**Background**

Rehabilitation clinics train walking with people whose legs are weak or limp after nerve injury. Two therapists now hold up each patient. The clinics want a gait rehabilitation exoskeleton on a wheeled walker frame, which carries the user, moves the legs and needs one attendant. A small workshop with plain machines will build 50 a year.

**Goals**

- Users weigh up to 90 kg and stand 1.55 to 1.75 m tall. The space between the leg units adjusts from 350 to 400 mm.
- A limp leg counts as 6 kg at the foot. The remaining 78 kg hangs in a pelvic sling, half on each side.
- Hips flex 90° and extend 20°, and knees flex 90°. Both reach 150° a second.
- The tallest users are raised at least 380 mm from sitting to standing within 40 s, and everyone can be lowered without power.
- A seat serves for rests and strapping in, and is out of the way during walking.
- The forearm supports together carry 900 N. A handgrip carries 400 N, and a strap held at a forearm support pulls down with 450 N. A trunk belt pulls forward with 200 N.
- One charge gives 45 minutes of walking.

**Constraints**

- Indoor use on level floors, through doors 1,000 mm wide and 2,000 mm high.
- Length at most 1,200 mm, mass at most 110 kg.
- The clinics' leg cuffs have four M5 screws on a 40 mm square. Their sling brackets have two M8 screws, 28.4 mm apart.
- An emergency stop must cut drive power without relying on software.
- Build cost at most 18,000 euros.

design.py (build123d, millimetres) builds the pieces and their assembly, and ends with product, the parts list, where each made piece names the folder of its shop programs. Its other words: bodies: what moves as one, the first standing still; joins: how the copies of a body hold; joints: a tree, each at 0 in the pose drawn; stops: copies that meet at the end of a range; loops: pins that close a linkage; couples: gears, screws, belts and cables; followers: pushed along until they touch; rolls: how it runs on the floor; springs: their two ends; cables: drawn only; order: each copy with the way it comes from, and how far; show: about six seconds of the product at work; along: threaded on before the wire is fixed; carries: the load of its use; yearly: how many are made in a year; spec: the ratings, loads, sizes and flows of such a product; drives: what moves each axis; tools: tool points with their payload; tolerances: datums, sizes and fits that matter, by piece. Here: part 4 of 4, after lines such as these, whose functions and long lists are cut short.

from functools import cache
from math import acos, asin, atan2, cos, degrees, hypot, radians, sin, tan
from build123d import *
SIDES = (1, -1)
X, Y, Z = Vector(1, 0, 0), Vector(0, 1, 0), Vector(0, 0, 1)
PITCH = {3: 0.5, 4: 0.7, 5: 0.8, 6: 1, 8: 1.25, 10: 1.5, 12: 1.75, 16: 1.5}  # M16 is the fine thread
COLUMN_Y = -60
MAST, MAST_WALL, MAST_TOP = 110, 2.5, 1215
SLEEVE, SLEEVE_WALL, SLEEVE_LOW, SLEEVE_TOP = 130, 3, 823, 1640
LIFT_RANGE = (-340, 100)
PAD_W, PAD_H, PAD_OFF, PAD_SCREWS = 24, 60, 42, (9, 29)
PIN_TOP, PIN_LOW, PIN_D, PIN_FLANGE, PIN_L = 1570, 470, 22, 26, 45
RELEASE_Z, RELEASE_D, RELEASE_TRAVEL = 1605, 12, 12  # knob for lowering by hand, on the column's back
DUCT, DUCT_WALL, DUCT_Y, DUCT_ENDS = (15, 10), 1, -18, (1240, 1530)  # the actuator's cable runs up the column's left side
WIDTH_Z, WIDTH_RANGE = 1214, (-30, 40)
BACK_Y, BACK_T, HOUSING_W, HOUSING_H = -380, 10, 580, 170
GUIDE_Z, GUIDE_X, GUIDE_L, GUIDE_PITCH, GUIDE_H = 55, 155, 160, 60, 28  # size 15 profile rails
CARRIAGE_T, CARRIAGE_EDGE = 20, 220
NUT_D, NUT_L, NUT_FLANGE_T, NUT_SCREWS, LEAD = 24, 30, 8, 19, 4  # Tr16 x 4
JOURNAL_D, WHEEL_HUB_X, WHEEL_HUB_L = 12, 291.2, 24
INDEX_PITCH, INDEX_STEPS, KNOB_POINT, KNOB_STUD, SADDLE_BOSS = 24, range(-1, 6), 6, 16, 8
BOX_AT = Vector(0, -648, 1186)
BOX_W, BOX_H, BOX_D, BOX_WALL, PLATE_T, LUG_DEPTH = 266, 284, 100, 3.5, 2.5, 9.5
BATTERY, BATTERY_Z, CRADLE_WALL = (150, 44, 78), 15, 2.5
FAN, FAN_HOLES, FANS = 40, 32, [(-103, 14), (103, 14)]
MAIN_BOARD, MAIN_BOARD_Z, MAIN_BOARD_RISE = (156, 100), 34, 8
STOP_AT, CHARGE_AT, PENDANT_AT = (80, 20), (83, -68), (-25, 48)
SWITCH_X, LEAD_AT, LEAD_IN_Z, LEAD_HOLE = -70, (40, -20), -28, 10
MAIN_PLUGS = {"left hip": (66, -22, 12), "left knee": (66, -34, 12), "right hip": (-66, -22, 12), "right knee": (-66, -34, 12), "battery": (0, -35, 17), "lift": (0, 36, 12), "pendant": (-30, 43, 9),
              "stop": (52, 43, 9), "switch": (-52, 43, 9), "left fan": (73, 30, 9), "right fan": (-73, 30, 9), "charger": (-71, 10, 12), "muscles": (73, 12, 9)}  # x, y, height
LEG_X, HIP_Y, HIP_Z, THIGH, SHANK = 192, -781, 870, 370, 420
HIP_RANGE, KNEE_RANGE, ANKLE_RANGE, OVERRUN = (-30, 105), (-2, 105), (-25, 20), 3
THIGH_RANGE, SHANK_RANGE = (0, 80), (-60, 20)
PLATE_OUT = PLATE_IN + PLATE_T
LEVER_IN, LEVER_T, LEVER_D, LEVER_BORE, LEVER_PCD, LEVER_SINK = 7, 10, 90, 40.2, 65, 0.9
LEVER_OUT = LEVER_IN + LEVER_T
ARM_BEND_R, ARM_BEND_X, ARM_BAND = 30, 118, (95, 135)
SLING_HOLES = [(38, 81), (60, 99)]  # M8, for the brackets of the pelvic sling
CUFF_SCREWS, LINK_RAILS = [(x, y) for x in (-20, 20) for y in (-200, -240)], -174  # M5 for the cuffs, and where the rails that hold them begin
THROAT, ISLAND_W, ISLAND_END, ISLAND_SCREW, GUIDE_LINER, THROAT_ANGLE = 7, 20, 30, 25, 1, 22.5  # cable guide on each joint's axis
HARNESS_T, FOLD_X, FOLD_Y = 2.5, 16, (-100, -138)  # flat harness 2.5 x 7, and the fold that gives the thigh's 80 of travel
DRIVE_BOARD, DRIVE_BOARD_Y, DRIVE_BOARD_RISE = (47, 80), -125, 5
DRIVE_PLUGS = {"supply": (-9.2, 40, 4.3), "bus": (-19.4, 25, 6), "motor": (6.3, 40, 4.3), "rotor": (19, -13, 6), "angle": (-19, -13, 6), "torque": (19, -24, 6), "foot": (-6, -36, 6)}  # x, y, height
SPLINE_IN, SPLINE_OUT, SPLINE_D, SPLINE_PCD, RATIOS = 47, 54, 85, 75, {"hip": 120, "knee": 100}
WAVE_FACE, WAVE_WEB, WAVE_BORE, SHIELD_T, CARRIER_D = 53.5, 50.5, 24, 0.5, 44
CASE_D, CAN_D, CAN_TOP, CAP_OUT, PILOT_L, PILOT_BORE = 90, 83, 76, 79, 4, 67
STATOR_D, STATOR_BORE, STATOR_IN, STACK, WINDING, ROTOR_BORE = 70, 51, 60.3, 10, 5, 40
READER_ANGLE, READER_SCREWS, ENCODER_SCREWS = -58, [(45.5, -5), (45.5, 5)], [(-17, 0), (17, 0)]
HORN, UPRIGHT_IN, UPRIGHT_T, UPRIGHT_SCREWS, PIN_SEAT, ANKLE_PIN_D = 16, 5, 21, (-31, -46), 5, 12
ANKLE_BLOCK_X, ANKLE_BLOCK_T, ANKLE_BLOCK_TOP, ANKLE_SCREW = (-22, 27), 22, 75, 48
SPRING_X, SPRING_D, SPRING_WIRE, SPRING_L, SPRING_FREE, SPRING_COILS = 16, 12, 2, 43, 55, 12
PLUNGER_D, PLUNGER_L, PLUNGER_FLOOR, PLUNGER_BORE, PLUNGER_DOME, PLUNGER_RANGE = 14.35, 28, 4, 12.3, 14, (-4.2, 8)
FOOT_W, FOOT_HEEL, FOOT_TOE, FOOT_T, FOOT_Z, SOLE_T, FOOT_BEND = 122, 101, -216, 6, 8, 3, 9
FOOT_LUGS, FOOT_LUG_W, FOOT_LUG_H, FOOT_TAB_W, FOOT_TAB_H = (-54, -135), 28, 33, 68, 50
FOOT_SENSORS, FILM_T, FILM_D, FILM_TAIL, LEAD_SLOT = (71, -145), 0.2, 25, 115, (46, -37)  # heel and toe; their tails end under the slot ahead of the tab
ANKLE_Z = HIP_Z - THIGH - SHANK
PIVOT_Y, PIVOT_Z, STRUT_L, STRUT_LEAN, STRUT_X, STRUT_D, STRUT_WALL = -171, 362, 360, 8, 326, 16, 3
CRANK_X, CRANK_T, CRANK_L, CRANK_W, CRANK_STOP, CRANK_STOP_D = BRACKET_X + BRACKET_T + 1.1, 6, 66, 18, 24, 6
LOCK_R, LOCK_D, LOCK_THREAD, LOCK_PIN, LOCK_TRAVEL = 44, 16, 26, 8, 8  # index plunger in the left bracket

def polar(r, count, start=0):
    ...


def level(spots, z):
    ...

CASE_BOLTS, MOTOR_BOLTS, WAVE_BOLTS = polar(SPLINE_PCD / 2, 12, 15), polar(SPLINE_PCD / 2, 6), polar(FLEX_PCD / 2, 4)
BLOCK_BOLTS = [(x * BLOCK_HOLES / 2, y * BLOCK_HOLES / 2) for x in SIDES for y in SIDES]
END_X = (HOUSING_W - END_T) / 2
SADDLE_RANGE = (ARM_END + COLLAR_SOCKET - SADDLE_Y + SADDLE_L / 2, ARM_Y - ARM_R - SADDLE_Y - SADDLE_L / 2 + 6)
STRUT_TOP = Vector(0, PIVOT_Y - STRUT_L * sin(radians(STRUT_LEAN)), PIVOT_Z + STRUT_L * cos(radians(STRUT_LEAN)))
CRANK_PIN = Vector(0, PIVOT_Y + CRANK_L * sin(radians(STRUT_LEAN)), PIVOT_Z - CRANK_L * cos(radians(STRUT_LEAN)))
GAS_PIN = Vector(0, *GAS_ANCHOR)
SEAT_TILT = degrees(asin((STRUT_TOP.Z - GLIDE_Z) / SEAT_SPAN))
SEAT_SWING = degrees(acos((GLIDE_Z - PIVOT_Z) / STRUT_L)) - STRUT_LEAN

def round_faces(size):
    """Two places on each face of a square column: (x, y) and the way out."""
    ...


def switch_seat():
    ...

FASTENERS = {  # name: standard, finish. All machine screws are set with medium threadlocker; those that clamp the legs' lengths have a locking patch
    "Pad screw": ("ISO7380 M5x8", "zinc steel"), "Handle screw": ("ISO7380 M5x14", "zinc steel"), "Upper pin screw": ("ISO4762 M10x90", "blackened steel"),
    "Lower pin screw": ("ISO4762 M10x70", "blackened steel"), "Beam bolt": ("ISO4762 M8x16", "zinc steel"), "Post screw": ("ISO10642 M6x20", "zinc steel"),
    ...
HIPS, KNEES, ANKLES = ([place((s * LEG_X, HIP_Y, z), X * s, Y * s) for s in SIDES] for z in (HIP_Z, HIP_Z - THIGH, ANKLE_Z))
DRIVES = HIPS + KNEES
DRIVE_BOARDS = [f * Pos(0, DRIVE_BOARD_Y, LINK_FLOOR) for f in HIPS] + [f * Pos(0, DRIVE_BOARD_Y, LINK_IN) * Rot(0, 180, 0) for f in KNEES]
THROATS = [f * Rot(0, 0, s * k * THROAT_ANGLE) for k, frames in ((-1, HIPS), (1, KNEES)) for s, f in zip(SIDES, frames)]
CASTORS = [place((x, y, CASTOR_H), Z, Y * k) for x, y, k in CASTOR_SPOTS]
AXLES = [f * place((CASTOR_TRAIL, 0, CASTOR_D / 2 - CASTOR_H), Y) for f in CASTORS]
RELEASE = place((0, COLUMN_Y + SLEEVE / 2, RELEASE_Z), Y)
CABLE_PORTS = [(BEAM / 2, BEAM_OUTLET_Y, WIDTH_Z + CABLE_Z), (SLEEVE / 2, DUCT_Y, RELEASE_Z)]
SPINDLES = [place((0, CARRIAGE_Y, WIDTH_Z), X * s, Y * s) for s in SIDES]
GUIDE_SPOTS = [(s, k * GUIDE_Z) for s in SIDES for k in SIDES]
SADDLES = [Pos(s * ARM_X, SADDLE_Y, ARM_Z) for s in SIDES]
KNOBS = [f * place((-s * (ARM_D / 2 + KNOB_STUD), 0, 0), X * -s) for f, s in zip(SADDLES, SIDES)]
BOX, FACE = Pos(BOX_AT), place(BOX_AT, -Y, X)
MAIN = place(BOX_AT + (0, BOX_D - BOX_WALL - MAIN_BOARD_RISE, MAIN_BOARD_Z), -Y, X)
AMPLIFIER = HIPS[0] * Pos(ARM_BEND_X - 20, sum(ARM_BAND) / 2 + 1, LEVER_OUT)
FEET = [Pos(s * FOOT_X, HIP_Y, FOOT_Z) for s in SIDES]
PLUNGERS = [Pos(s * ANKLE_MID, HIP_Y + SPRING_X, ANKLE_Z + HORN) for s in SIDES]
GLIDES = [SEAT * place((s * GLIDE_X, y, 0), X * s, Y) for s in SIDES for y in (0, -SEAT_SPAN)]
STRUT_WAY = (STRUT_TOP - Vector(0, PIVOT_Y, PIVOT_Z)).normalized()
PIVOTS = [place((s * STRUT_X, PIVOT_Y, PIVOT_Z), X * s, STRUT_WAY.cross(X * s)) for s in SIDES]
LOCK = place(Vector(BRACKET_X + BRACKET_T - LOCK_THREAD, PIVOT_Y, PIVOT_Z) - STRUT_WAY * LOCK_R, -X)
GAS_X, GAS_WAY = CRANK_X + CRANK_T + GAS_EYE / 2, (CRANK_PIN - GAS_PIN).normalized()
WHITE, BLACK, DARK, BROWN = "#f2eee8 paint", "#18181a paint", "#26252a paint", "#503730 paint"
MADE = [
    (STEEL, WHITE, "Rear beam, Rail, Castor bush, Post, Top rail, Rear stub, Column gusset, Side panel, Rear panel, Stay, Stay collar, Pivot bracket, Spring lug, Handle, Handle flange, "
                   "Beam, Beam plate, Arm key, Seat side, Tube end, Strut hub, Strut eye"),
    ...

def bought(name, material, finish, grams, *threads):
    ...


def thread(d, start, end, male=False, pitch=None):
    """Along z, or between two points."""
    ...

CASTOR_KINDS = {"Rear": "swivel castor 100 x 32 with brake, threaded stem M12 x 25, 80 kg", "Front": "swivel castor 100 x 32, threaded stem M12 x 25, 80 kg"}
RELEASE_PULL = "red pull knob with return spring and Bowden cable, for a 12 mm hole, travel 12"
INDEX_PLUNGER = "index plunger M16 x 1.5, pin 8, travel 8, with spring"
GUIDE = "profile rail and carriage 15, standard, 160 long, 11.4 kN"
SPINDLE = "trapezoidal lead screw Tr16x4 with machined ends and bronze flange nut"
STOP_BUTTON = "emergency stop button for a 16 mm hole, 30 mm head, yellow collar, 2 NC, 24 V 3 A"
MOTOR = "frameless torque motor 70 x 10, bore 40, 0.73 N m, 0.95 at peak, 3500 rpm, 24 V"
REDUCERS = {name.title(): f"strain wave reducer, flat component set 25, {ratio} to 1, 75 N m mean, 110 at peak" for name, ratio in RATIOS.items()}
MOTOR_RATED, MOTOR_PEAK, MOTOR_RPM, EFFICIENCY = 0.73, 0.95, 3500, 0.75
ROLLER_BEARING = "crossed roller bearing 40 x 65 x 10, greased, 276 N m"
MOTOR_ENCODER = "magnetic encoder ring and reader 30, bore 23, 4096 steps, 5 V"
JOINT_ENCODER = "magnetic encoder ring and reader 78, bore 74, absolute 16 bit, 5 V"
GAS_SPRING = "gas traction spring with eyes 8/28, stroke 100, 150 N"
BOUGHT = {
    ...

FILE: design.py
    "Release knob": bought(RELEASE_PULL, "PA6", "#e2452a plastic", 14),
    "Guide rail": bought(GUIDE, "bearing steel", "ground steel", 232),
    "Guide block": bought(GUIDE, "bearing steel", "ground steel", 180, *[thread(4, (x, y, GUIDE_H), (x, y, GUIDE_H - 6)) for x, y in BLOCK_BOLTS]),
    "Lead screw": bought(SPINDLE, "steel C45", "bright steel", 225, thread(4, WHEEL_HUB_X + WHEEL_HUB_L, WHEEL_HUB_X + WHEEL_HUB_L - 12)),
    "Lead nut": bought(SPINDLE, "phosphor bronze", "bronze", 130),
    "Screw bush": bought("flanged plain bush 12 x 14 x 6, flange 20, plastic", "filled PA6", "dark grey plastic", 0.6),
    "Key": bought("parallel key DIN6885 B 4 x 4 x 16, steel C45", "steel C45", "bright steel", 2),
    "Handwheel": bought("two-spoke handwheel 120 with handle, bore 12, keyway 4", "PA6-GF30", "#18181a plastic", 170),
    "Handwheel washer": bought("large washer M4, 15 x 1.2", "zinc steel", "zinc steel", 1.5),
    "Box washer": bought("large washer M6, 18 x 1.6", "zinc steel", "zinc steel", 2.8),
    "Star knob": bought("star knob 50, M8x20 stud with a dog point", "PA6-GF30", "#18181a plastic", 42, thread(8, 0, -KNOB_STUD, True)),
    "Grip": bought("foam grip 32 x 125 for tube 22", "foam", "#75675c foam", 15),
    "Fan": bought("axial fan 40 x 40 x 10, 24 V, 1.2 W, 11 m3/h", "PBT", "black plastic", 14),
    "Stop body": bought(STOP_BUTTON, "PA6", "#d8a514 plastic", 5, thread(16, -9.5, -0.5, True, 1)),
    "Stop head": bought(STOP_BUTTON, "PA6", "#e2452a plastic", 6),
    "Stop contacts": bought(STOP_BUTTON, "PA6", "black plastic", 10, thread(16, -9.5, -BOX_WALL, False, 1)),
    "Switch": {"bought": "SWITCH rocker"},
    "Charging socket": bought("round charging socket M12 x 1, 2 pins, 30 V 5 A", "brass", "nickel", 8, thread(12, -9, 0, True, 1)),
    "Pendant socket": bought("12 mm panel socket, 4 pins, 24 V and CAN, with rubber boot 34 x 30", "PA6", "black plastic", 25, thread(12, -9, 0, True, 1)),
    "Socket nut": bought("panel nut M12 x 1, 15 across flats", "brass", "nickel", 2, thread(12, 0, 3, False, 1)),
    "Battery": bought("lithium-ion pack 7S2P of 21700 power cells, 25.2 V, 9 Ah, 60 A, 90 A for 10 s, with protection and thermistor", "lithium cells", "#c9b90e plastic", 1120),
    "Muscle amplifier": bought("muscle signal amplifier module, 8 electrode sockets, isolated, 5 V, self-adhesive", "ABS", "black plastic", 15),
    "Gauge amplifier": bought("strain gauge bridge with ring amplifier 34 x 12, 3.3 V", "FR4", "green", 6),
    "Joint encoder ring": bought(JOINT_ENCODER, "stainless steel", "dark grey steel", 11),
    "Joint encoder": bought(JOINT_ENCODER, "PBT", "black plastic", 3),
    "Motor encoder ring": bought(MOTOR_ENCODER, "stainless steel", "dark grey steel", 6),
    "Motor encoder": bought(MOTOR_ENCODER, "FR4", "green", 8, *[thread(3, (x, y, CAN_TOP), (x, y, CAN_TOP - 3.6)) for x, y in ENCODER_SCREWS]),
    "Lip seal": bought("shaft seal 46 x 54 x 2, NBR, machined to size", "rubber NBR", "black rubber", 1.5),
    "Outer shim": bought("laminated shim ring 57 x 65 x 0.2", "stainless steel", "stainless steel", 1.2),  # both are peeled to suit the bearing, so that its rings are nipped by 0.02 to 0.05
    "Inner shim": bought("laminated shim ring 40 x 45 x 0.2", "stainless steel", "stainless steel", 0.5),
    "Roller outer ring": bought(ROLLER_BEARING, "bearing steel", "ground steel", 92.7),
    "Roller inner ring": bought(ROLLER_BEARING, "bearing steel", "ground steel", 67.3),
    **{f"{name} flexspline": bought(reducer, "alloy steel", "bright steel", 50) for name, reducer in REDUCERS.items()},
    **{f"{name} circular spline": bought(reducer, "cast iron", "grey steel", 125, *[thread(3, (x, y, SPLINE_OUT), (x, y, SPLINE_IN)) for x, y in MOTOR_BOLTS]) for name, reducer in REDUCERS.items()},
    **{f"{name} wave generator": bought(reducer, "bearing steel", "bright steel", 75) for name, reducer in REDUCERS.items()},
    "Stator": bought(MOTOR, "electrical steel", "grey steel", 89),
    "Windings": bought(MOTOR, "copper", "copper", 103),
    "Rotor": bought(MOTOR, "steel and magnets", "nickel", 72),
    "Ball outer ring": {"bought": "BEARING 6801"},
    "Ball inner ring": {"bought": "BEARING 6801"},
    "Wave washer": bought("wave washer for ball bearings, 12.2 x 14.8 x 0.5", "spring steel", "spring steel", 0.2),
    "Spindle washer": bought("large washer M4, 14.6 x 1.2", "zinc steel", "zinc steel", 1.4),
    "Gap pad": bought("self-adhesive thermal gap pad 34 x 14 x 5", "silicone", "light blue rubber", 5),
    "Board spacer": bought("aluminium round spacer M3 x 5, plain, outside 6", "aluminium", "aluminium", 0.3),
    "Spring screw": bought("set screw M16 x 1.5 x 12, flat point", "alloy steel", "blackened steel", 15, thread(16, 0, -12, True)),
    "Ankle bush": bought("flanged plain bush 12 x 14 x 9, flange 20, steel-backed PTFE", "steel and PTFE", "dark grey steel", 4),
    "Ankle pin": bought("shoulder screw 12 x 25, M10, ISO 7379, 12.9", "alloy steel 12.9", "blackened steel", 48, thread(10, 0, -16, True)),
    "Foot sensor": bought("thin-film force sensor 25 x 0.2 with tail, 1000 N, two leads", "PET", "#c8842c plastic", 0.3),
    "Spring pin": bought("coiled spring pin ISO 8748 5 x 28", "spring steel", "blackened steel", 2.7),
    "Pivot bush": bought("flanged plain bush 16 x 18 x 10, flange 24, plastic", "filled PA6", "dark grey plastic", 0.8),
    "Lock body": bought(INDEX_PLUNGER, "steel C45", "blackened steel", 44, thread(LOCK_D, 0, -LOCK_THREAD, True)),
    "Lock plunger": bought(INDEX_PLUNGER, "hardened steel and PA6", "#18181a plastic", 36),
    "Lock nut": bought("thin nut ISO 8675 M16 x 1.5", "zinc steel", "zinc steel", 18, thread(LOCK_D, 0, 8)),
    "Gas tube": bought(GAS_SPRING, "mild steel S235", WHITE, 420),
    "Gas rod": bought(GAS_SPRING, "steel C35", "chrome", 110),
    "Gas pin": bought("stainless shoulder screw 8 x 10, M6", "stainless steel", "stainless steel", 11, thread(6, 0, -CRANK_T, True)),
}
LEGS = ("left", "right")


def kit(names, k=0):
    """The copies of the k-th side or drive, from a list such as "Carriage, 8 Block screw"."""
    found = []
    for item in names.split(", "):
        count, name = item.split(" ", 1) if item[0].isdigit() else (1, item)
        found += [f"{name}-{k * int(count) + n + 1}" for n in range(int(count))]
    return found


def gear(k, *parts):
    """Parts of the k-th drive's reducer."""
    return [f"{list(REDUCERS)[k // 2]} {part}-{k % 2 + 1}" for part in parts]


def upper_side(k):
    """What a drive leaves on the link above it."""
    return kit("Torque hub, 8 Lever screw, Cable guide, 2 Island screw, Gauge amplifier, Joint encoder ring, Inner shim, Roller inner ring, Clamp ring, 4 Hub pin, 8 Flexspline screw", k) + gear(k, "flexspline")


def lower_side(k):
    return kit("Joint encoder, 2 Reader screw, 2 Stop buffer, Lip seal, Outer shim, Roller outer ring, Gear housing, Grease shield, Motor housing, Stator, Windings, 2 Ball inner ring, Wave washer, Spindle washer, "
               "Spindle screw, Motor encoder, 2 Encoder screw, End cap, 12 Spline screw, 6 Motor screw, Drive board, Gap pad, 4 Board spacer, 4 Drive board screw, Cap screw, 4 Cover screw", k) + gear(k, "circular spline")


def rotor_side(k):
    return gear(k, "wave generator") + kit("4 Wave screw, Rotor, Rotor carrier, 2 Ball outer ring, Motor encoder ring", k)


def link_of(k):
    return f"{('Thigh', 'Shank')[k // 2]} link-{k % 2 + 1}"


def lever_of(k):
    return f"{('Hip arm', 'Knee lever')[k // 2]} {LEGS[k % 2]}-1"


def arm_tube_of(k):
    return f"Arm tube {LEGS[k]}-1"


def crank_of(k):
    return ("Locking crank-1", "Crank-1")[k]


def at(where):
    return [round(v, 3) for v in Vector(where.position if isinstance(where, Location) else where)]


def joint(name, kind, on, moves, where, axis, span=None, **more):
    return {"name": name, "type": kind, "on": on, "moves": moves, "at": at(where), "axis": at(axis), **({"range": [round(v, 2) for v in span]} if span else {}), **more}


bodies = {
    "frame": kit("Rear beam"),
    "lift": kit("Sleeve, Column cap, Release bush, Cable duct, 2 Column grommet, Beam grommet, 8 Slide pad, 16 Pad insert, 16 Pad screw, Actuator case, Pin sleeve, Pin nut, Upper pin screw, 2 Handle, 4 Handle flange, 12 Handle nut, 12 Handle screw, Beam, Beam plate, Back plate, "
                "4 Beam bolt, 4 Box post, 4 Post screw, 8 Guide pin, 4 Guide rail, 12 Guide screw, 2 End plate, 4 End plate screw, 4 Grease screw, 4 Screw bush, Housing cover, 4 Housing screw, Box shell, Lift cord grip, Lead cord grip, 4 Box washer, 4 Box screw, 2 Loop, "
                "4 Loop screw, 2 Fan, 4 Fan screw, Stop body, Stop head, Stop contacts, Switch, Charging socket, Pendant socket, 3 Socket nut, Main board, 6 Main board screw, Face plate, Battery, "
                "Battery cradle, 8 Cradle screw, 14 Rim screw, 8 Lug screw"),
    "release": kit("Release knob"),
    "seat": kit("Seat tube, Seat bow, 4 Tube end, 2 Seat side, 4 Seat plug, 4 Rivet nut, 4 Glide pin, Seat board, 2 Bow screw, Seat foam, Seat cover, 2 Seat washer, 2 Seat screw"),
    "seat lock": kit("Lock plunger"),
}
joints = [joint("lift", "slide", "frame", "lift", (0, COLUMN_Y, SLEEVE_LOW), Z, LIFT_RANGE),
          joint("release", "slide", "lift", "release", RELEASE, Y, (0, RELEASE_TRAVEL), holds_by=kit("Release bush, Release knob")),
          joint("seat lock", "slide", "frame", "seat lock", LOCK, -X, (0, LOCK_TRAVEL), holds_by=kit("Lock body, Lock plunger"))]
stops = [{"joint": name, "at": v, "between": kit(unit)} for name, travel, unit in (("release", RELEASE_TRAVEL, "Release knob, Release bush"), ("seat lock", LOCK_TRAVEL, "Lock plunger, Lock body")) for v in (0, travel)]
couples, loops, springs, drives, wheels = [], [], [], [], []
followers = [{"joint": "seat", "between": ["Glide-2", "Top rail-1"], "toward": 1}]
raised, seated = {"lift": LIFT_RANGE[1]}, {f"{side} {name}": 80 for side in LEGS for name in ("hip", "knee")} | {"seat lock": LOCK_TRAVEL}
# Without power, the red knob lets the user sink at a braked speed, until he stands or sits
drives.append({"joint": "lift", "by": kit("Actuator case, Actuator rod"), "rated": 2000, "peak": 2000, "speed": 15, "brake": True})

for k, (castor, axle) in enumerate(zip(CASTORS, AXLES)):
    end = list(CASTOR_KINDS)[k % 2]
    name = f"{LEGS[k // 2]} {end.lower()}"
    bodies[f"{name} fork"], bodies[f"{name} wheel"] = kit(f"{end} castor fork", k // 2), kit(f"{end} castor wheel", k // 2)
    joints += [joint(f"{name} swivel", "hinge", "frame", f"{name} fork", castor, Z), joint(f"{name} wheel", "hinge", f"{name} fork", f"{name} wheel", axle, X)]
    wheels.append([f"{name} wheel", *bodies[f"{name} wheel"]])

for k, (side, s) in enumerate(zip(LEGS, SIDES)):
    wheel, carriage, armrest, knob, thigh, lever, shank, bar, foot, plunger, strut, tube, rod = (
        f"{side} {part}" for part in ("handwheel", "carriage", "armrest", "knob", "thigh", "knee lever", "shank", "shank bar", "foot", "plunger", "strut", "gas tube", "gas rod"))
    bodies[wheel] = kit("Lead screw, Key, Handwheel, Handwheel washer, Handwheel screw", k)
    bodies[carriage] = kit("Carriage, 2 Guide block, 8 Block screw, Tongue, 4 Tongue pin, 3 Carriage bolt, Lead nut, 2 Nut screw, Arm lug, 4 Arm bolt, Arm plate, Arm key, Arm plug, "
                           "Collar, 2 Collar pin, Grip tube, Grip, 3 Hip arm bolt", k) + [arm_tube_of(k), lever_of(k)] + upper_side(k)
    bodies[knob] = kit("Star knob", k)
    bodies[armrest] = kit("Saddle, Trough, 4 Trough screw, Trough liner, Hanger, 2 Hanger screw, Rack, Latch, 4 Rack screw", k)
    bodies[thigh] = kit("Thigh link, 2 Thigh clamp screw, Thigh plate, 4 Thigh plate screw", k) + kit(f"Thigh cover {side}") + lower_side(k)
    bodies[lever] = [lever_of(k + 2)] + upper_side(k + 2)
    bodies[shank] = kit("Shank link, 2 Shank clamp screw, Nut plate, Shank plate, 4 Shank plate screw", k) + kit(f"Shank cover {side}") + lower_side(k + 2)
    bodies[bar] = kit("Shank bar, Ankle block, Ankle block screw, 2 Block dowel, Spring screw, 2 Ankle bush", k)
    bodies[foot] = kit("Upright, Ankle pin, 2 Foot screw, 2 Foot dowel, Sole, 2 Foot sensor", k) + kit(f"Foot plate {side}")
    bodies[plunger] = kit("Ankle plunger, Ankle spring", k)
    bodies[strut] = kit("Strut, Strut hub, Strut eye, Crank shaft, Spring pin", k) + [crank_of(k), f"Gas pin-{2 * k + 2}"]
    bodies[tube], bodies[rod] = kit("Gas tube", k), kit("Gas rod", k)
    joints += [
        joint(wheel, "hinge", "lift", wheel, SPINDLES[k] * Pos(0, 0, END_X), X * -s, [360 * v / LEAD for v in WIDTH_RANGE], holds_by=kit("Lead screw, Lead nut", k)),
        joint(f"{side} width", "slide", "lift", carriage, SPINDLES[k] * Pos(0, 0, CARRIAGE_EDGE), X * s, WIDTH_RANGE),
        joint(armrest, "slide", carriage, armrest, SADDLES[k], Y, SADDLE_RANGE, holds_by=[*bodies[knob], arm_tube_of(k)], after={knob: 4 * 360}),
        joint(knob, "screw", armrest, knob, KNOBS[k], X * -s, (0, 11 * 360), pitch=PITCH[8], comes_out=True),
        joint(f"{side} hip", "hinge", carriage, thigh, HIPS[k], -X, HIP_RANGE),
        joint(f"{side} thigh length", "slide", thigh, lever, KNEES[k], -Z, THIGH_RANGE, holds_by=[f"Thigh clamp screw-{2 * k + 1}", lever_of(k + 2)], after=raised),
        joint(f"{side} knee", "hinge", lever, shank, KNEES[k], X, KNEE_RANGE),
        joint(f"{side} shank length", "slide", shank, bar, ANKLES[k], -Z, SHANK_RANGE, holds_by=kit("Nut plate, Shank bar", k), after=raised),
        joint(f"{side} ankle", "hinge", bar, foot, ANKLES[k], -X, ANKLE_RANGE, holds_by=kit("Ankle plunger, Upright", k), after=raised),
        joint(plunger, "slide", bar, plunger, PLUNGERS[k], Z, PLUNGER_RANGE),
        joint(strut, "hinge", "frame", strut, PIVOTS[k], X, (0, SEAT_SWING), holds_by=kit("Gas tube, Gas rod", k), after=seated),
        joint(f"{side} gas pivot", "hinge", "frame", tube, GAS_PIN + X * s * GAS_X, X, (-3, 12)),
        joint(f"{side} gas spring", "slide", tube, rod, CRANK_PIN + X * s * GAS_X, GAS_WAY, (0, 70)),
    ]
    couples.append({"follows": f"{side} width", "drive": wheel, "ratio": LEAD / 360, "between": kit("Lead nut, Lead screw", k), "unit": True})
    loops.append({"between": [rod, strut], "at": at(CRANK_PIN + X * s * GAS_X), "axis": at(X)})
    stops += [{"joint": f"{side} width", "at": v, "between": kit("Lead nut, Lead screw", k)} for v in WIDTH_RANGE]
    stops += [{"joint": armrest, "at": v, "between": [f"Saddle-{k + 1}", end]} for v, end in zip(SADDLE_RANGE, (f"Collar-{k + 1}", arm_tube_of(k)))]
    stops += [{"joint": f"{side} thigh length", "at": v, "between": [f"Thigh clamp screw-{2 * k + 2 - n}", lever_of(k + 2)]} for n, v in enumerate(THIGH_RANGE)]
    stops += [{"joint": f"{side} shank length", "at": v, "between": [f"Shank clamp screw-{2 * k + 2 - n}", f"Shank bar-{k + 1}"]} for n, v in enumerate(SHANK_RANGE)]
    stops += [{"joint": f"{side} ankle", "at": v, "between": kit("Upright, Ankle block", k)} for v in ANKLE_RANGE]
    stops += [{"joint": strut, "at": 0, "between": [crank_of(k), f"Crank stop-{k + 1}"]}, {"joint": strut, "at": round(SEAT_SWING, 2), "between": [f"Glide-{2 * k + 1}", f"Top rail-{k + 1}"]}]
    springs.append({"copy": f"Ankle spring-{k + 1}", "from": [bar, at(PLUNGERS[k] * Pos(0, 0, PLUNGER_FLOOR + SPRING_L))], "to": [plunger, at(PLUNGERS[k] * Pos(0, 0, PLUNGER_FLOOR))]})
    followers.append({"joint": plunger, "between": kit("Ankle plunger, Upright", k), "toward": -1})
bodies["left carriage"] += kit("Muscle amplifier")
joints.append(joint("seat", "hinge", "left strut", "seat", STRUT_TOP, X, (-SEAT_SWING - SEAT_TILT - 1, 1)))
loops.append({"between": ["right strut", "seat"], "at": at(STRUT_TOP - X * STRUT_X), "axis": at(X)})
for k, glide in enumerate(GLIDES):
    name = f"{LEGS[k // 2]} {('rear', 'front')[k % 2]} glide"
    bodies[name] = kit("Glide", k)
    joints.append(joint(name, "hinge", "seat", name, glide, X))

for k, drive in enumerate(DRIVES):
    side, (name, link, axis) = LEGS[k % 2], (("hip", "thigh", -X), ("knee", "shank", X))[k // 2]
    rotor, ratio = f"{side} {name} rotor", RATIOS[name]
    bodies[rotor] = rotor_side(k)
    joints.append(joint(rotor, "hinge", f"{side} {link}", rotor, drive, axis))
    couples.append({"follows": rotor, "drive": f"{side} {name}", "ratio": ratio, "between": gear(k, "wave generator", "flexspline"), "unit": True})
    drives.append({"joint": f"{side} {name}", "by": kit("Stator, Rotor", k), "rated": int(MOTOR_RATED * ratio * EFFICIENCY), "peak": int(MOTOR_PEAK * ratio * EFFICIENCY),
                   "speed": 6 * MOTOR_RPM / ratio, "brake": False})


def joined(how, *pairs, count=1):
    """Joins from pairs such as "4 Post / Rail", for each of count sides or drives."""
    return [[a, b, how] for k in range(count) for pair in pairs for a in kit(pair.split(" / ")[0], k) for b in kit(pair.split(" / ")[1], k)]


joins = [
    *joined("weld", "2 Rail, Mast, Column gusset / Rear beam", "2 Rear stub, Column gusset / Mast", "2 Rear panel / Column gusset", "Sleeve, Beam plate / Beam", "2 Seat side / Seat tube, Seat bow"),
    *[[f"Tube end-{k + 1}", ("Seat tube-1", "Seat bow-1")[k % 2], "weld"] for k in range(4)],
    *joined("weld", "2 Castor bush, 2 Post, Side panel, Stay / Rail", "2 Post, Side panel, Stay, Pivot bracket, Spring lug, Rear stub / Top rail", "Side panel / Rear panel", "2 Stay collar / Stay", "2 Handle flange / Handle",
            "Strut hub, Strut eye / Strut", "Arm lug / Arm plate", count=2),
    *[join for k in (0, 1) for join in ([f"Arm plate-{k + 1}", arm_tube_of(k), "weld"], [f"Arm key-{k + 1}", arm_tube_of(k), "weld"], [f"Arm plug-{k + 1}", arm_tube_of(k), "press"],
                                          [crank_of(k), f"Crank shaft-{k + 1}", "weld"], [f"Collar-{k + 1}", arm_tube_of(k), "glue"])],
    # Tube plugs, plain bushes and spring pins are drawn at the size to which their holes squeeze them
    *joined("press", "8 Slide button / Mast", "Column cap / Sleeve", "8 Guide pin / Back plate"),
    *joined("press", "2 Collar pin / Collar", "2 Seat plug / Seat side", count=2),
    *joined("press", "4 Tongue pin / Tongue", "2 Foot dowel / Upright", "2 Block dowel / Shank bar", count=2),
    *joined("press", "2 Pad insert / Slide pad", count=8),  # pressed in hot
    *joined("crimp", "12 Handle nut / Sleeve"),  # rivet nuts are upset behind the wall by their own thread
    *[[f"Rivet nut-{k + 1}", ("Seat tube-1", "Seat bow-1")[k // 2], "crimp"] for k in range(4)],
    *joined("press", "2 Rail plug / Rail", "2 Screw bush / End plate", "Grip / Grip tube", "2 Ankle bush / Shank bar", "Spring pin / Strut hub", "Pivot bush, Crank stop / Pivot bracket", count=2),
    *joined("press", "2 Ball outer ring / Rotor carrier", "4 Hub pin / Torque hub", count=4),
    *[[f"Lip seal-{k + 1}", link_of(k), "press"] for k in range(4)],
    *joined("snap", "Switch, Lift cord grip, Lead cord grip / Box shell", "Beam grommet / Back plate"), ["Column grommet-1", "Beam-1", "snap"], ["Column grommet-2", "Sleeve-1", "snap"],
    *joined("glue", "Seat foam, Seat cover / Seat board", "Muscle amplifier / Hip arm left", "Cable duct / Sleeve"),
    *joined("glue", "Trough liner / Trough", "Collar / Grip tube", count=2),
    *joined("glue", "Gauge amplifier, Joint encoder ring / Torque hub", "Stator / Motor housing", "Rotor, Motor encoder ring / Rotor carrier", count=4),
    *[[copy, link_of(k), "glue"] for k in range(4) for copy in kit("Gap pad, 2 Stop buffer", k)],
    *[[copy, f"Foot plate {side}-1", "glue"] for k, side in enumerate(LEGS) for copy in kit("Sole, 2 Foot sensor", k)],
]


def put(names, way=None, travel=60, k=0):
    """One step of the assembly: a list of copies, or "@group"."""
    what = names if isinstance(names, list) else [names] if names[0] == "@" else kit(names, k)
    return {"put": what, **({"from": at(way), "travel": travel} if way else {})}


def led(what, *moves):
    """A step with several straight moves, from the piece's place outward."""
    return {"put": what, "path": [at(move) for move in moves]}


def group(name, steps, way, travel):
    return [{"group": name, "steps": steps}, put("@" + name, way, travel)]


def drive_steps(k):
    """A drive, built into its link."""
    out = X * SIDES[k % 2]
    step = lambda names, way=None, travel=40: put(names, way, travel, k)
    rotor = [step("Rotor carrier"), step("Rotor", out), *[put([copy], out) for copy in kit("2 Ball outer ring", k)], step("Motor encoder ring", out)]
    for n in (0, 1):
        rotor[2 + n]["put"].append(f"Ball inner ring-{2 * k + n + 1}")
    cap = [step("End cap"), step("Motor encoder", -out), step("2 Encoder screw", out), step("Wave washer", -out), *group(f"rotor {k + 1}", rotor, -out, 40), step("Spindle washer", -out), step("Spindle screw", -out)]
    motor = [step("Motor housing"), step("Stator, Windings", out), *group(f"cap {k + 1}", cap, out, 40), step("Grease shield", -out), put(gear(k, "wave generator"), -out, 40), step("4 Wave screw", -out)]
    hub = [step("Torque hub"), step("Joint encoder ring", out), step("Inner shim", out), step("Gauge amplifier", -out)]
    board = out if k < 2 else -out
    return [put([link_of(k)]), step("2 Stop buffer", -out), step("Lip seal", -out), step("Outer shim", out), step("Roller outer ring, Roller inner ring", out), *group(f"hub {k + 1}", hub, -out, 60), step("Joint encoder", -out),
            step("2 Reader screw", -out), step("Clamp ring", out), step("Gear housing", out), put(gear(k, "flexspline"), out, 40), step("4 Hub pin", out), step("8 Flexspline screw", out), put(gear(k, "circular spline"), out, 40), step("12 Spline screw", out),
            *group(f"motor {k + 1}", motor, out, 40), step("6 Motor screw", out), step("Gap pad, 4 Board spacer", board), step("Drive board", board), step("4 Drive board screw", board)]

def leg_steps(k):
    side, out = LEGS[k], X * SIDES[k]
    step = lambda names, way=None, travel=40: put(names, way, travel, k)
    foot = [step("Upright"), put(f"Foot plate {side}", -out), step("2 Foot dowel", -out), step("2 Foot screw", -out), step("2 Foot sensor", -Z), step("Sole", -Z)]
    bar = [step("Shank bar"), *[put([copy], way) for copy, way in zip(kit("2 Ankle bush", k), (out, -out))], step("2 Block dowel", out), step("Ankle block", -out), step("Ankle block screw", out),
           *group(f"{side} foot", foot, -out, 40), step("Ankle pin", out), step("Ankle plunger", Z, 80), step("Ankle spring", Z, 80), step("Spring screw", Z)]
    shank = [*drive_steps(k + 2), put([lever_of(k + 2)], -out), put("8 Lever screw", -out, 30, k + 2), put("Cable guide", -out, 30, k + 2), put("2 Island screw", -out, 30, k + 2),
             *group(f"{side} bar", bar, out, 200), step("Nut plate", out), step("2 Shank clamp screw", -out)]
    return [*group(f"{side} thigh", drive_steps(k), out, 60), step("8 Lever screw", -out), step("Cable guide", -out), step("2 Island screw", -out), {"group": f"{side} shank", "steps": shank},
            led([f"@{side} shank"], -out * 30, -Y * 300), step("2 Thigh clamp screw", -out),
            put(f"Thigh cover {side}", out, 90), put(f"Shank cover {side}", out, 85), put(kit("Cap screw", k) + kit("Cap screw", k + 2), out),
            step("Thigh plate, Shank plate", -out, 20), step("4 Thigh plate screw, 4 Shank plate screw", -out), put(kit("4 Cover screw", k) + kit("4 Cover screw", k + 2), -out, 20)]


def side_steps(build):
    return [step for k, s in enumerate(SIDES) for step in build(k, X * s)]


seat_way, seat_back = Z.rotate(Axis.X, SEAT_TILT), Y.rotate(Axis.X, SEAT_TILT)
face_ways = [out for _, out in round_faces(MAST)]
order = [
    put("Rear beam"), put("Mast", Z), put("Column gusset", -Y),
    *side_steps(lambda k, out: [put("Rail", out, k=k), put("2 Castor bush", -Z, 90, k), put("2 Post", Z, k=k), put("Top rail", Z, k=k), put("Rear stub", Y, k=k), put("Side panel", -out, 30, k), led(kit("Rear panel", k), -Y * 10, -out * 10, Z * 250),
                                *group(f"stay {k + 1}", [put("Stay", k=k), *[put([copy], way) for copy, way in zip(kit("2 Stay collar", k), (-Z, Z))]], out, 60),
                                put("Pivot bracket, Spring lug", out, k=k), put([f"Rail plug-{2 * k + 1}"], Y), put([f"Rail plug-{2 * k + 2}"], -Y), put("Pivot bush, Crank stop", out, k=k)]),
    *[put(f"{end} castor head, {end} castor fork, {end} castor wheel", -Z, k=k) for end in CASTOR_KINDS for k in (0, 1)],
    *[put("Slide button", way, 20, k) for k, way in enumerate(face_ways)],
    *group("column", [put("Sleeve"), put("Beam", -Y), put("Beam plate", -Y), *side_steps(lambda k, out: [put("6 Handle nut", out, 20, k)]),
                      put("2 Column grommet", X, 20), put("Cable duct", X, 20), put("Release bush, Release knob", Y), led(["Socket nut-3"], -Y * 30, Z * 60)], Z, 450),
    *[step for k, way in enumerate(face_ways) for step in ({"group": f"pad {k + 1}", "steps": [put("Slide pad", k=k), put("2 Pad insert", way, 20, k)]},
                                                           led([f"@pad {k + 1}"], -Z * (PAD_H + 10), way * 30), put("2 Pad screw", way, 20, k))],
    put("Actuator case, Actuator rod", Z, 1250), put("2 Pin sleeve", X), put("2 Pin nut", -X), put("Upper pin screw, Lower pin screw", X, 110), put("Column cap", Z),
    *side_steps(lambda k, out: [*group(f"handle {k + 1}", [put("Handle", k=k), put("2 Handle flange", -out, 20, k)], out, 40), *[put([copy], out, 30) for copy in kit("6 Handle screw", k)]]),
    *group("back plate", [put("Back plate"), put("Beam grommet", -Y), put("4 Box post", -Y), put("4 Post screw", Y), put("8 Guide pin", -Y), *[put("Guide rail, Guide block", -Y, k=k) for k in range(4)], 
                          put([copy for n, copy in enumerate(kit("12 Guide screw")) if n % 3 != 1], -Y),
                          {**put(kit("12 Guide screw")[1::3], -Y), "aside": {f"Guide block-{k + 1}": at(X * -40 * s) for k, (s, _) in enumerate(GUIDE_SPOTS)}}], -Y, 60),
    put("4 Beam bolt", Y, 30),
    *side_steps(lambda k, out: [
        *group(f"carriage {k + 1}", [put("Carriage", k=k), put("Tongue", -Y, k=k), put(kit("4 Tongue pin", k)[:2], Y), put("3 Carriage bolt", Y, k=k)], -Y, 200), put("8 Block screw", -Y, 40, k),
        put("Lead screw, Lead nut", out, 160, k), put("2 Nut screw", out, 80, k),
        *group(f"end plate {k + 1}", [put("End plate", k=k), put([f"Screw bush-{2 * k + 1}"], out), put([f"Screw bush-{2 * k + 2}"], -out)], out, 60), put("2 End plate screw", Y, 30, k), put("2 Grease screw", out, 20, k),
        put("Key", Y * SIDES[k], 20, k), put("Handwheel", out, k=k), put("Handwheel washer", out, k=k), put("Handwheel screw", out, k=k)]),
    *group("box", [put("Box shell"), put("Lift cord grip", Y), put("Lead cord grip", X), put(["Loop-1"], X), put(["Loop-2"], -X), put("4 Loop screw", Y), put("2 Fan", -Y, 110), put("4 Fan screw", Y), put("Stop body, Stop head", Z),
                   put("Stop contacts", -Z, 30), put("Switch", switch_seat().z_axis.direction), put("Charging socket", -X), put("Pendant socket", -Z), put(["Socket nut-1"], X, 20), put(["Socket nut-2"], Z, 20)], -Y, 120),
    put("4 Box washer", -Y, 120), put("4 Box screw", -Y, 120), put("Hip arm left, Hip arm right", -Z, 120), put([pin for k in (0, 1) for pin in kit("4 Tongue pin", k)[2:]], -Y, 70), put("6 Hip arm bolt", -Y, 70),
    put("Muscle amplifier", X), put("Main board", -Y, 120), put("6 Main board screw", -Y, 120),
    *group("face", [put("Face plate"), put("Battery", Y), put("Battery cradle", Y), put("8 Cradle screw", -Y)], -Y, 70), put("14 Rim screw, 8 Lug screw", -Y, 20),
    *leg_steps(0), *leg_steps(1),
    *side_steps(lambda k, out: [
        {"group": f"arm {k + 1}", "steps": [put("Arm plate", k=k), put("Arm lug", -out, k=k), put([arm_tube_of(k)], -Z), put("Arm key", -Z, k=k), put("Arm plug", Z, k=k)]},
        led([f"@arm {k + 1}"], -Y * 45, out * 250), put("4 Arm bolt", -Y, 40, k),
        *group(f"saddle {k + 1}", [put("Saddle", k=k), put("Trough", Z, k=k), put("4 Trough screw", Z, k=k), put("Trough liner", Z, k=k), put("Hanger", -Z, k=k), put("2 Hanger screw", -Z, 100, k),
                                   put("Rack, Latch", -Y, k=k), put("4 Rack screw", Y, k=k)], -Y, 260),
        put("Star knob", -out, 20, k), put("Collar", -Y, k=k), put("Grip tube", -Y, 90, k), put("2 Collar pin", -Z, 50, k), put("Grip", Z, 140, k)]),
    put("Housing cover", Z, 200), put("4 Housing screw", Z),
    *group("seat", [
        put("Seat tube"), put("2 Seat side", -seat_way), put("Seat bow", seat_way, 80), *side_steps(lambda k, out: [put("2 Tube end", out, k=k)]),
        *[put([copy], way) for copy, way in zip(kit("4 Seat plug"), [seat_back, -seat_back] * 2)], put("2 Rivet nut", -seat_way), put("2 Rivet nut", seat_way, k=1),
        put("Seat board", seat_back, 360), put("2 Bow screw", seat_way), put("Seat foam", seat_way),
        {"put": kit("Seat cover"), "in_place": "wound"},  # wrapped round and glued under the board
        put("2 Seat washer", -seat_way), put("2 Seat screw", -seat_way),
        *side_steps(lambda k, out: [*group(f"strut {k + 1}", [put("Strut", k=k), put("Strut hub", -STRUT_WAY, k=k), put("Strut eye", STRUT_WAY, k=k)], out, 80), put("2 Glide", out, k=k),
                                    put("2 Glide pin", out, 70, k)])], Z, 400),
    *side_steps(lambda k, out: [*group(f"crank {k + 1}", [put("Crank shaft", k=k), put([crank_of(k)], out)], out, 60), put("Spring pin", STRUT_WAY.cross(X), 40, k),
                                put("Gas tube, Gas rod", out, k=k), put("2 Gas pin", out, k=k)]),
    *group("seat lock", [put("Lock body, Lock plunger"), put("Lock nut", X)], -X, 40),
]


def cable(d, *legs, finish="black rubber"):
    """A cable along legs (body, frame, corners in that frame), bent at each corner to a little over three diameters."""
    corners = [(body, (frame * Pos(*p)).position) for body, frame, *spots in legs for p in spots]
    ways = [(b - a).normalized() for (_, a), (_, b) in zip(corners, corners[1:])]
    through = [(*corners[0], ways[0])]
    for (body, p), a, b in zip(corners[1:], ways, ways[1:]):
        reach = 3.1 * d * tan(radians(a.get_angle(b)) / 2)
        through += [(body, p - a * reach, a), (body, p + b * reach, b)] if reach > 0.5 else [(body, p, a)]
    return {"d": d, "finish": finish, "through": [[body, at(p), at(way)] for body, p, way in through + [(*corners[-1], ways[-1])]]}


def from_main(plug, *corners, pin=0):
    """Out of a socket of the main board, then along corners in the box."""
    x, y, height = MAIN_PLUGS[plug]
    start = (MAIN * Pos(x, y + pin, height)).position - BOX_AT
    return "lift", BOX, start, (start.X, CABLE_PLANE, start.Z), *corners


def to_drive(k, body, plug, *corners):
    """Along corners over a drive board, and into one of its sockets."""
    x, y, height = DRIVE_PLUGS[plug]
    last = [(x, y + 9, height)] if y > 0 else [(x, y, 12)]
    return body, DRIVE_BOARDS[k] * Pos(0, 0, DRIVE_BOARD_RISE), *corners, *last, (x, y, height)


def through_throat(k, body, lane, start=16):
    """Between the islands of the k-th cable guide, over the joint's axis."""
    return body, THROATS[k], (lane, start, LANE_Z), (lane, -3, LANE_Z)


def harness(k, name, lane, *onward):
    """Down between the tongues, flat along the hip arm, then on edge across the hip's axis."""
    side, s, flat = LEGS[k], SIDES[k], LEVER_IN - HARNESS_T / 2 - 0.3
    off = 3.5 if lane * s > 0 else -3.5
    front, bend, band = ARM_BEND_X + ARM_BEND_R - HARNESS_T / 2 - 0.3, ARM_BEND_R - LEVER_IN, sum(ARM_BAND) / 2 - off
    arm = [(front, 205 - off, -142), (front, 196 - off, -114), (front, band, -50), (front, band, 7 - bend), (ARM_BEND_X + 14, band, flat - 3.5), (ARM_BEND_X - 4, band, flat), (97 + off, band - 4, flat), (28 + off, 46, LANE_Z)]
    centre = s * (9 if name == "hip" else 16)
    return cable(HARNESS_T, from_main(f"{side} {name}", (centre, CABLE_PLANE, -26), (centre, CABLE_PLANE, -85)),
                 (f"{side} carriage", HIPS[k], *[(s * u, v, w) for u, v, w in arm]), through_throat(k, f"{side} carriage", lane), *onward)


def drive_cables(k):
    """Motor leads, both encoders and the torque sensor, to the drive's own board."""
    side, notch, reader = LEGS[k % 2], (SPLINE_OUT + SHIELD_T + STATOR_IN - 1) / 2, (*polar(50, 1, READER_ANGLE)[0], 20)
    upper, body, frame = f"{side} {('carriage', 'knee lever')[k // 2]}", f"{side} {('thigh', 'shank')[k // 2]}", DRIVES[k]
    ribbon = [(2.4, -21.8, CAN_TOP - 0.35), (2.4, -36.2, CAN_TOP - 0.35), (2.4, -36.2, notch), (3, -50, notch)]
    torque = [(0, 12, LEVER_OUT - 6), (0, 12, LANE_Z), (0, -3, LANE_Z)]
    if k < 2:  # the thigh's board lies outside its link, the shank's inside
        ways = [(-1.5, -56, notch)], [(17, -85, 48)], [reader, (27, -54, 20), (5.5, -64, 20), (5.5, -64, 47), (-19, -90, 46)], [(0, -40, LANE_Z), (2, -56, LANE_Z), (2, -56, 44), (22, -90, 44)]
    else:
        ways = [(-1.5, -62, notch)], [(4, -54, notch), (4, -54, 15), (-19, -82, 5.5)], [reader, (27, -56, 18), (19, -80, 5.5)], [(0, -50, LANE_Z), (-22, -80, LANE_Z)]
    motor = (-1.5, -33, notch), *ways[0]
    return [cable(4, (body, frame, *motor), to_drive(k, body, "motor") if k < 2 else to_drive(k, body, "motor", (6.3, 63, 4.3))[:3] + (DRIVE_PLUGS["motor"],)),
            cable(0.4, (body, frame, *ribbon, *ways[1]), to_drive(k, body, "rotor"), finish="#c8842c plastic"),
            cable(1.5, (body, frame, *ways[2]), to_drive(k, body, "angle")),
            cable(1.5, (upper, THROATS[k], *torque), (body, frame, *ways[3]), to_drive(k, body, "torque", (22, -10, 12)))]


def leg_cables(k):
    side, s, (top, low) = LEGS[k], SIDES[k], FOLD_Y
    thigh, lever, shank = f"{side} thigh", f"{side} knee lever", f"{side} shank"
    fold = [(3, -45), (FOLD_X, -85), (FOLD_X, low), (0, low), (0, top), (-FOLD_X, top), (-FOLD_X, low), (-10, LINK_RAILS + 8)]
    found = [harness(k, "hip", -2, (thigh, HIPS[k], (-3, -40, LANE_Z), (-4, -62, LANE_Z)), (thigh, DRIVE_BOARDS[k] * Pos(0, 0, DRIVE_BOARD_RISE), (-4.5, 62, DRIVE_PLUGS["supply"][2]), DRIVE_PLUGS["supply"])),
             harness(k, "knee", 2, (thigh, HIPS[k], *level(fold, LANE_Z)), (lever, KNEES[k], (-10, 130, LANE_Z), (-10, 90, LANE_Z), (0, 45, LANE_Z)), through_throat(k + 2, lever, 2),
                     (shank, KNEES[k], (3, -40, LANE_Z), (4, -54, LANE_Z)), to_drive(k + 2, shank, "supply"))]
    for off in (1.5, -1.5):  # heel and toe: from their tails up through the slot, and up the bar
        x, y, face, lane = s * (LEAD_SLOT[0] - 1), LEAD_SLOT[1] + off, UPRIGHT_IN - 1, s * (off - 10)
        found.append(cable(1.2, (f"{side} foot", FEET[k], (x, y, 0), (x, y, 20), (s * 53, y, FOOT_TAB_H + 3), (s * (FOOT_W / 2 - 1), off - 12, ANKLE_Z - FOOT_Z)),
                           (f"{side} shank bar", ANKLES[k], (lane, 30, face), (lane, ANKLE_BLOCK_TOP + 4, face), (lane, ANKLE_BLOCK_TOP + 12, 25)),
                           (shank, KNEES[k], (lane, -275, 20), (lane, -255, 5.5)), to_drive(k + 2, shank, "foot")))
    return found


# The foot sensors' leads are cut longer by the shank's travel, and lie slack between its link's rails
# A harness's signal cores, and the actuator's potentiometer cores, end in a small plug beside the power plug to which they are drawn
# Leads are held by adhesive clips, and the motors' lead notches are closed with sealing compound; neither is drawn
CABLE_PLANE, LANE_Z = 57, (PLATE_OUT + LEVER_IN - GUIDE_LINER) / 2  # in the box, between battery and board; in a leg, between inner plate and cable guide
socket_z, duct_x, (outlet, inlet) = BOX_WALL + 5.5, (SLEEVE + DUCT[1]) / 2, CABLE_PORTS
charge_x = socket_z - BOX_W / 2 + 1.5  # along the wall, clear of the right tongue
stop_end, switch_end = (*STOP_AT, BOX_H / 2 - 28), switch_seat() * Pos(0, 0, -17.1)
cables = [
    *[cable(6.5, ("lift", BOX, (x, BATTERY[1], MAIN_BOARD_Z + MAIN_PLUGS["battery"][1])), ("lift", MAIN * Pos(x, 0, 0), MAIN_PLUGS["battery"]), finish=f"{colour} rubber") for colour, x in (("red", 3.6), ("black", -3.6))],
    cable(6, from_main("lift", (14, CABLE_PLANE, 45), (14, CABLE_PLANE, 5), (0, CABLE_PLANE, LEAD_IN_Z), (0, BOX_D + 30, LEAD_IN_Z)),
          ("lift", Location(), (0, BACK_Y - 100, outlet[2]), (0, *outlet[1:]), (duct_x + 14, *outlet[1:]), (duct_x + 14, -110, outlet[2] + 10), (duct_x, DUCT_Y, DUCT_ENDS[0] - 40), (duct_x, DUCT_Y, DUCT_ENDS[1] + 10),
           (duct_x + 17, DUCT_Y, RELEASE_Z - 35), (duct_x + 17, *inlet[1:]), (45, *inlet[1:]), (14, COLUMN_Y + 20, RELEASE_Z), (14, COLUMN_Y + 20, PIN_TOP - 16))),
    cable(4, ("lift", RELEASE, (0, 0, -26)), ("lift", Location(), (0, COLUMN_Y + 22, RELEASE_Z), (0, COLUMN_Y + 22, PIN_TOP - 16))),  # the release's Bowden cable
    cable(2.5, from_main("stop", (STOP_AT[0], STOP_AT[1], stop_end[2] - 25), stop_end)),
    cable(2.5, from_main("switch"), ("lift", BOX * switch_end, (0, 0, -10), (0, 0, 0))),
    *[cable(1.2, from_main(f"{side} fan", (s * 85, CABLE_PLANE, FANS[0][1] + 12 + off), (s * 85, BOX_D - BOX_WALL - 10, FANS[0][1] + 12 + off), pin=off), finish=f"{colour} rubber")
      for side, s in zip(LEGS, SIDES) for colour, off in (("red", 1.25), ("black", -1.25))],
    cable(3, from_main("charger", (charge_x, CABLE_PLANE, -15), (charge_x, CHARGE_AT[0], -40), (charge_x, *CHARGE_AT))),
    cable(2.5, from_main("pendant", (-12, PENDANT_AT[1] + 2, 20), (-12, PENDANT_AT[1], -100), (*PENDANT_AT, -118), (*PENDANT_AT, socket_z - BOX_H / 2))),
    cable(4, from_main("muscles", (105, *LEAD_AT), (BOX_W / 2 + 20, *LEAD_AT), (175, 8, -81)), ("left carriage", AMPLIFIER, (0, 45, 5), (0, 14, 5)), finish="#5b3a8c rubber"),
    *leg_cables(0), *leg_cables(1), *[lead for k in range(4) for lead in drive_cables(k)],
]

# One stride of a leg: how far its foot is ahead of the hip, how far its toes point up, and how far it is off the floor
STRIDE, WALK_LIFT, STEP_TIME = 720, -12, 0.1
GAIT = [(180, 10, 0), (135, 3, 0), (90, 0, 0), (45, 0, 0), (0, 0, 0), (-45, 0, 0), (-90, 0, 0), (-135, -2, 0),
        (-180, -5, 0), (-225, -10, 0), (-255, -18, 5), (-200, -25, 14), (-100, -18, 20), (20, -5, 22), (120, 6, 18), (175, 12, 8)]
SOLE_DROP, SIT_HIP, UNFOLD_HIP, SIT_LEAN = ANKLE_Z - FOOT_Z + SOLE_T + 1, 84, 72, 5


def leg_angles(ahead, pitch, clear):
    """Hip, knee and ankle for a foot that rocks on its heel or its toe."""
    edge = Vector(-FOOT_HEEL if pitch > 0 else -FOOT_TOE, 0)
    ankle = Vector(ahead, clear - HIP_Z - WALK_LIFT) + edge + (Vector(0, SOLE_DROP) - edge).rotate(Axis.Z, pitch)
    knee = acos((ankle.length ** 2 - THIGH ** 2 - SHANK ** 2) / (2 * THIGH * SHANK))
    hip = degrees(atan2(ankle.X, -ankle.Y) + atan2(SHANK * sin(knee), THIGH + SHANK * cos(knee)))
    return hip, degrees(knee), pitch - hip + degrees(knee)


def pose(left, right, seconds=STEP_TIME, **more):
    legs = {f"{side} {name}": angle for side, angles in zip(LEGS, (left, right)) for name, angle in zip(("hip", "knee", "ankle"), angles)}
    return {"move": {name: round(value, 1) for name, value in {**legs, **more}.items()}, "seconds": seconds, "steady": True}


def walking(k):
    """The k-th phase, from the moment at which the left foot stands under the hip and the right one swings past it."""
    return pose(*[leg_angles(*GAIT[(k + start) % len(GAIT)]) for start in (4, 12)], roll=k * STRIDE / len(GAIT))


def sitting(hip):
    """The feet stay on the floor: the frame rolls back as the lift goes down."""
    angles, thigh, lean = (hip, hip + SIT_LEAN, SIT_LEAN), radians(hip), radians(SIT_LEAN)
    return pose(angles, angles, lift=SOLE_DROP + SHANK * cos(lean) + THIGH * cos(thigh) - HIP_Z, roll=1.5 * STRIDE - THIGH * sin(thigh) + SHANK * sin(lean))


standing, lifted = leg_angles(0, 0, 0), leg_angles(0, 0, 12)
show = [pose(lifted, lifted, 0.3), pose(standing, lifted, 0.3, lift=WALK_LIFT), *[walking(k) for k in range(25)], pose(lifted, standing), pose(standing, standing),
        *[sitting(hip) for hip in range(12, UNFOLD_HIP + 1, 6)], {"move": {"seat lock": LOCK_TRAVEL}, "seconds": 0.2}, {"move": {"left strut": round(SEAT_SWING, 2)}, "seconds": 1},
        {"move": {"seat lock": 0}, "seconds": 0.2}, *[sitting(hip) for hip in range(UNFOLD_HIP + 6, SIT_HIP + 1, 6)]]


product = {
    "name": "Gait rehabilitation exoskeleton walker",
    "yearly": 50,
    "pieces": {
        **{name: {"folder": name.lower().replace(" ", "_"), "material": material, "finish": finish} for material, finish, names in MADE for name in names.split(", ")},
        **BOUGHT,
        **{name: {"bought": standard, "finish": finish} for name, (standard, finish) in FASTENERS.items()},
    },
    "bodies": bodies,
    "joins": joins,
    # Each pair of dowel holes is reamed through both pieces, screwed together; they are marked, and stay a set through coating
    "tolerances": {"together": [["Tongue", "Carriage"], ["Shank bar", "Ankle block"], *[pair for side in LEGS for pair in (["Tongue", f"Hip arm {side}"], ["Upright", f"Foot plate {side}"])]]},
    "joints": joints,
    "stops": stops,
    "loops": loops,
    "couples": couples,
    "followers": followers,
    "springs": springs,
    "rolls": {"along": at(-Y), "wheels": wheels},
    "drives": drives,
    # Hips and knees have no holding brakes: stopped, their windings are shorted, and a raised leg sinks at some 6 degrees a second and can be moved by hand
    # With the leg hanging straight the folded seat is in the heel's way from 69 degrees of the knee on; the controller, which reads the lift's height, keeps out of there
    # The hip's and knee's own boards of each leg also send each other their angles over the CAN bus; each shorts its motor before the heel meets the seat, or when the other's angle fails to come
    # A user of 90 kg: each limp leg weighs on its hip like 6 kg at the foot, and the rest hangs in a pelvic sling from the hip arms, with a belt round the trunk and the box's loops
    # Sling, belt, cuffs, foot straps, electrodes and the attendant's pendant are accessories, and left off
    "tools": [{"on": f"Foot plate {side}-1", "at": at(foot), "payload_kg": 6} for side, foot in zip(LEGS, FEET)]
             + [{"on": lever_of(k), "at": at(HIPS[k] * Pos(s * SLING_HOLES[0][0], SLING_HOLES[0][1], LEVER_IN)), "payload_kg": 39} for k, s in enumerate(SIDES)],
    # Supply: the pack gives 25.2 V (21 to 29.4), 60 A and 90 A for 10 s, on 2 x 10 mm2. All five drives together ask 58 A at their ratings and 72 A at their peaks; walking takes about 8 A.
    #   Left and right drive rails, 24 V, 25 A (32 A peak): each behind a 40 A relay, with a 15 A fuse to each joint. Lift rail, 24 V, 8 A: behind a 10 A fuse and a 16 A relay.
    #   A diode across each relay returns braking energy to the pack. The rails are precharged through a switched, self-resetting path, and the controller reads each, so it sees a welded contact.
    #   Logic rail, 24 V, 2 A: from the pack through its own fuse and the switch, to all five boards; each makes its own 5 V and 3.3 V. A blown drive fuse leaves it on.
    # Stop button: one contact feeds the relays' coils. The other closes the run line; when that opens, each bridge turns its upper switches off and shorts its motor, without the controller.
    # Hip and knee motors, 12.5 A rated, 16 A peak: three half bridges on the joint's own board, 3 x 1.5 mm2 to a 30 A plug. The board draws as much at full speed,
    #   through its own flat harness from the main board (2 x 1.5 mm2 on 30 A plugs; logic rail, run line and CAN pair on a small one).
    # Rotor encoder (ribbon) and joint encoder: 5 V and inputs of the same board. Torque sensor, and on the knee's board the heel and toe films: 3.3 V and analogue inputs.
    # Lift motor, 8 A: two half bridges on the main board, 2 x 1 mm2 through the beam and up the duct. Its potentiometer: 3.3 V and an analogue input, in the same cable. Its end switches are inside it.
    # Pendant, a touch screen that starts and pauses the gait, takes the user's lengths and limits and works the lift: logic rail and CAN bus.
    # Fans, 24 V 0.05 A: logic rail. Muscle amplifier (the purple lead): 5 V and a serial input of the main board. Charging socket: 29.4 V 3 A, fused, to the pack.
    "cables": cables,
    "order": order,
    "show": show,
    "carries": [{"on": ["Trough liner-1", "Trough liner-2"], "newtons": 900}],  # the whole user, leaning on both forearms
    "spec": {"grams": 84000,
             "loads": [{"on": "Rack-1", "newtons": 450, "way": at(-Z)}, {"on": "Grip tube-1", "newtons": 400, "way": at(-Z)}]},
}
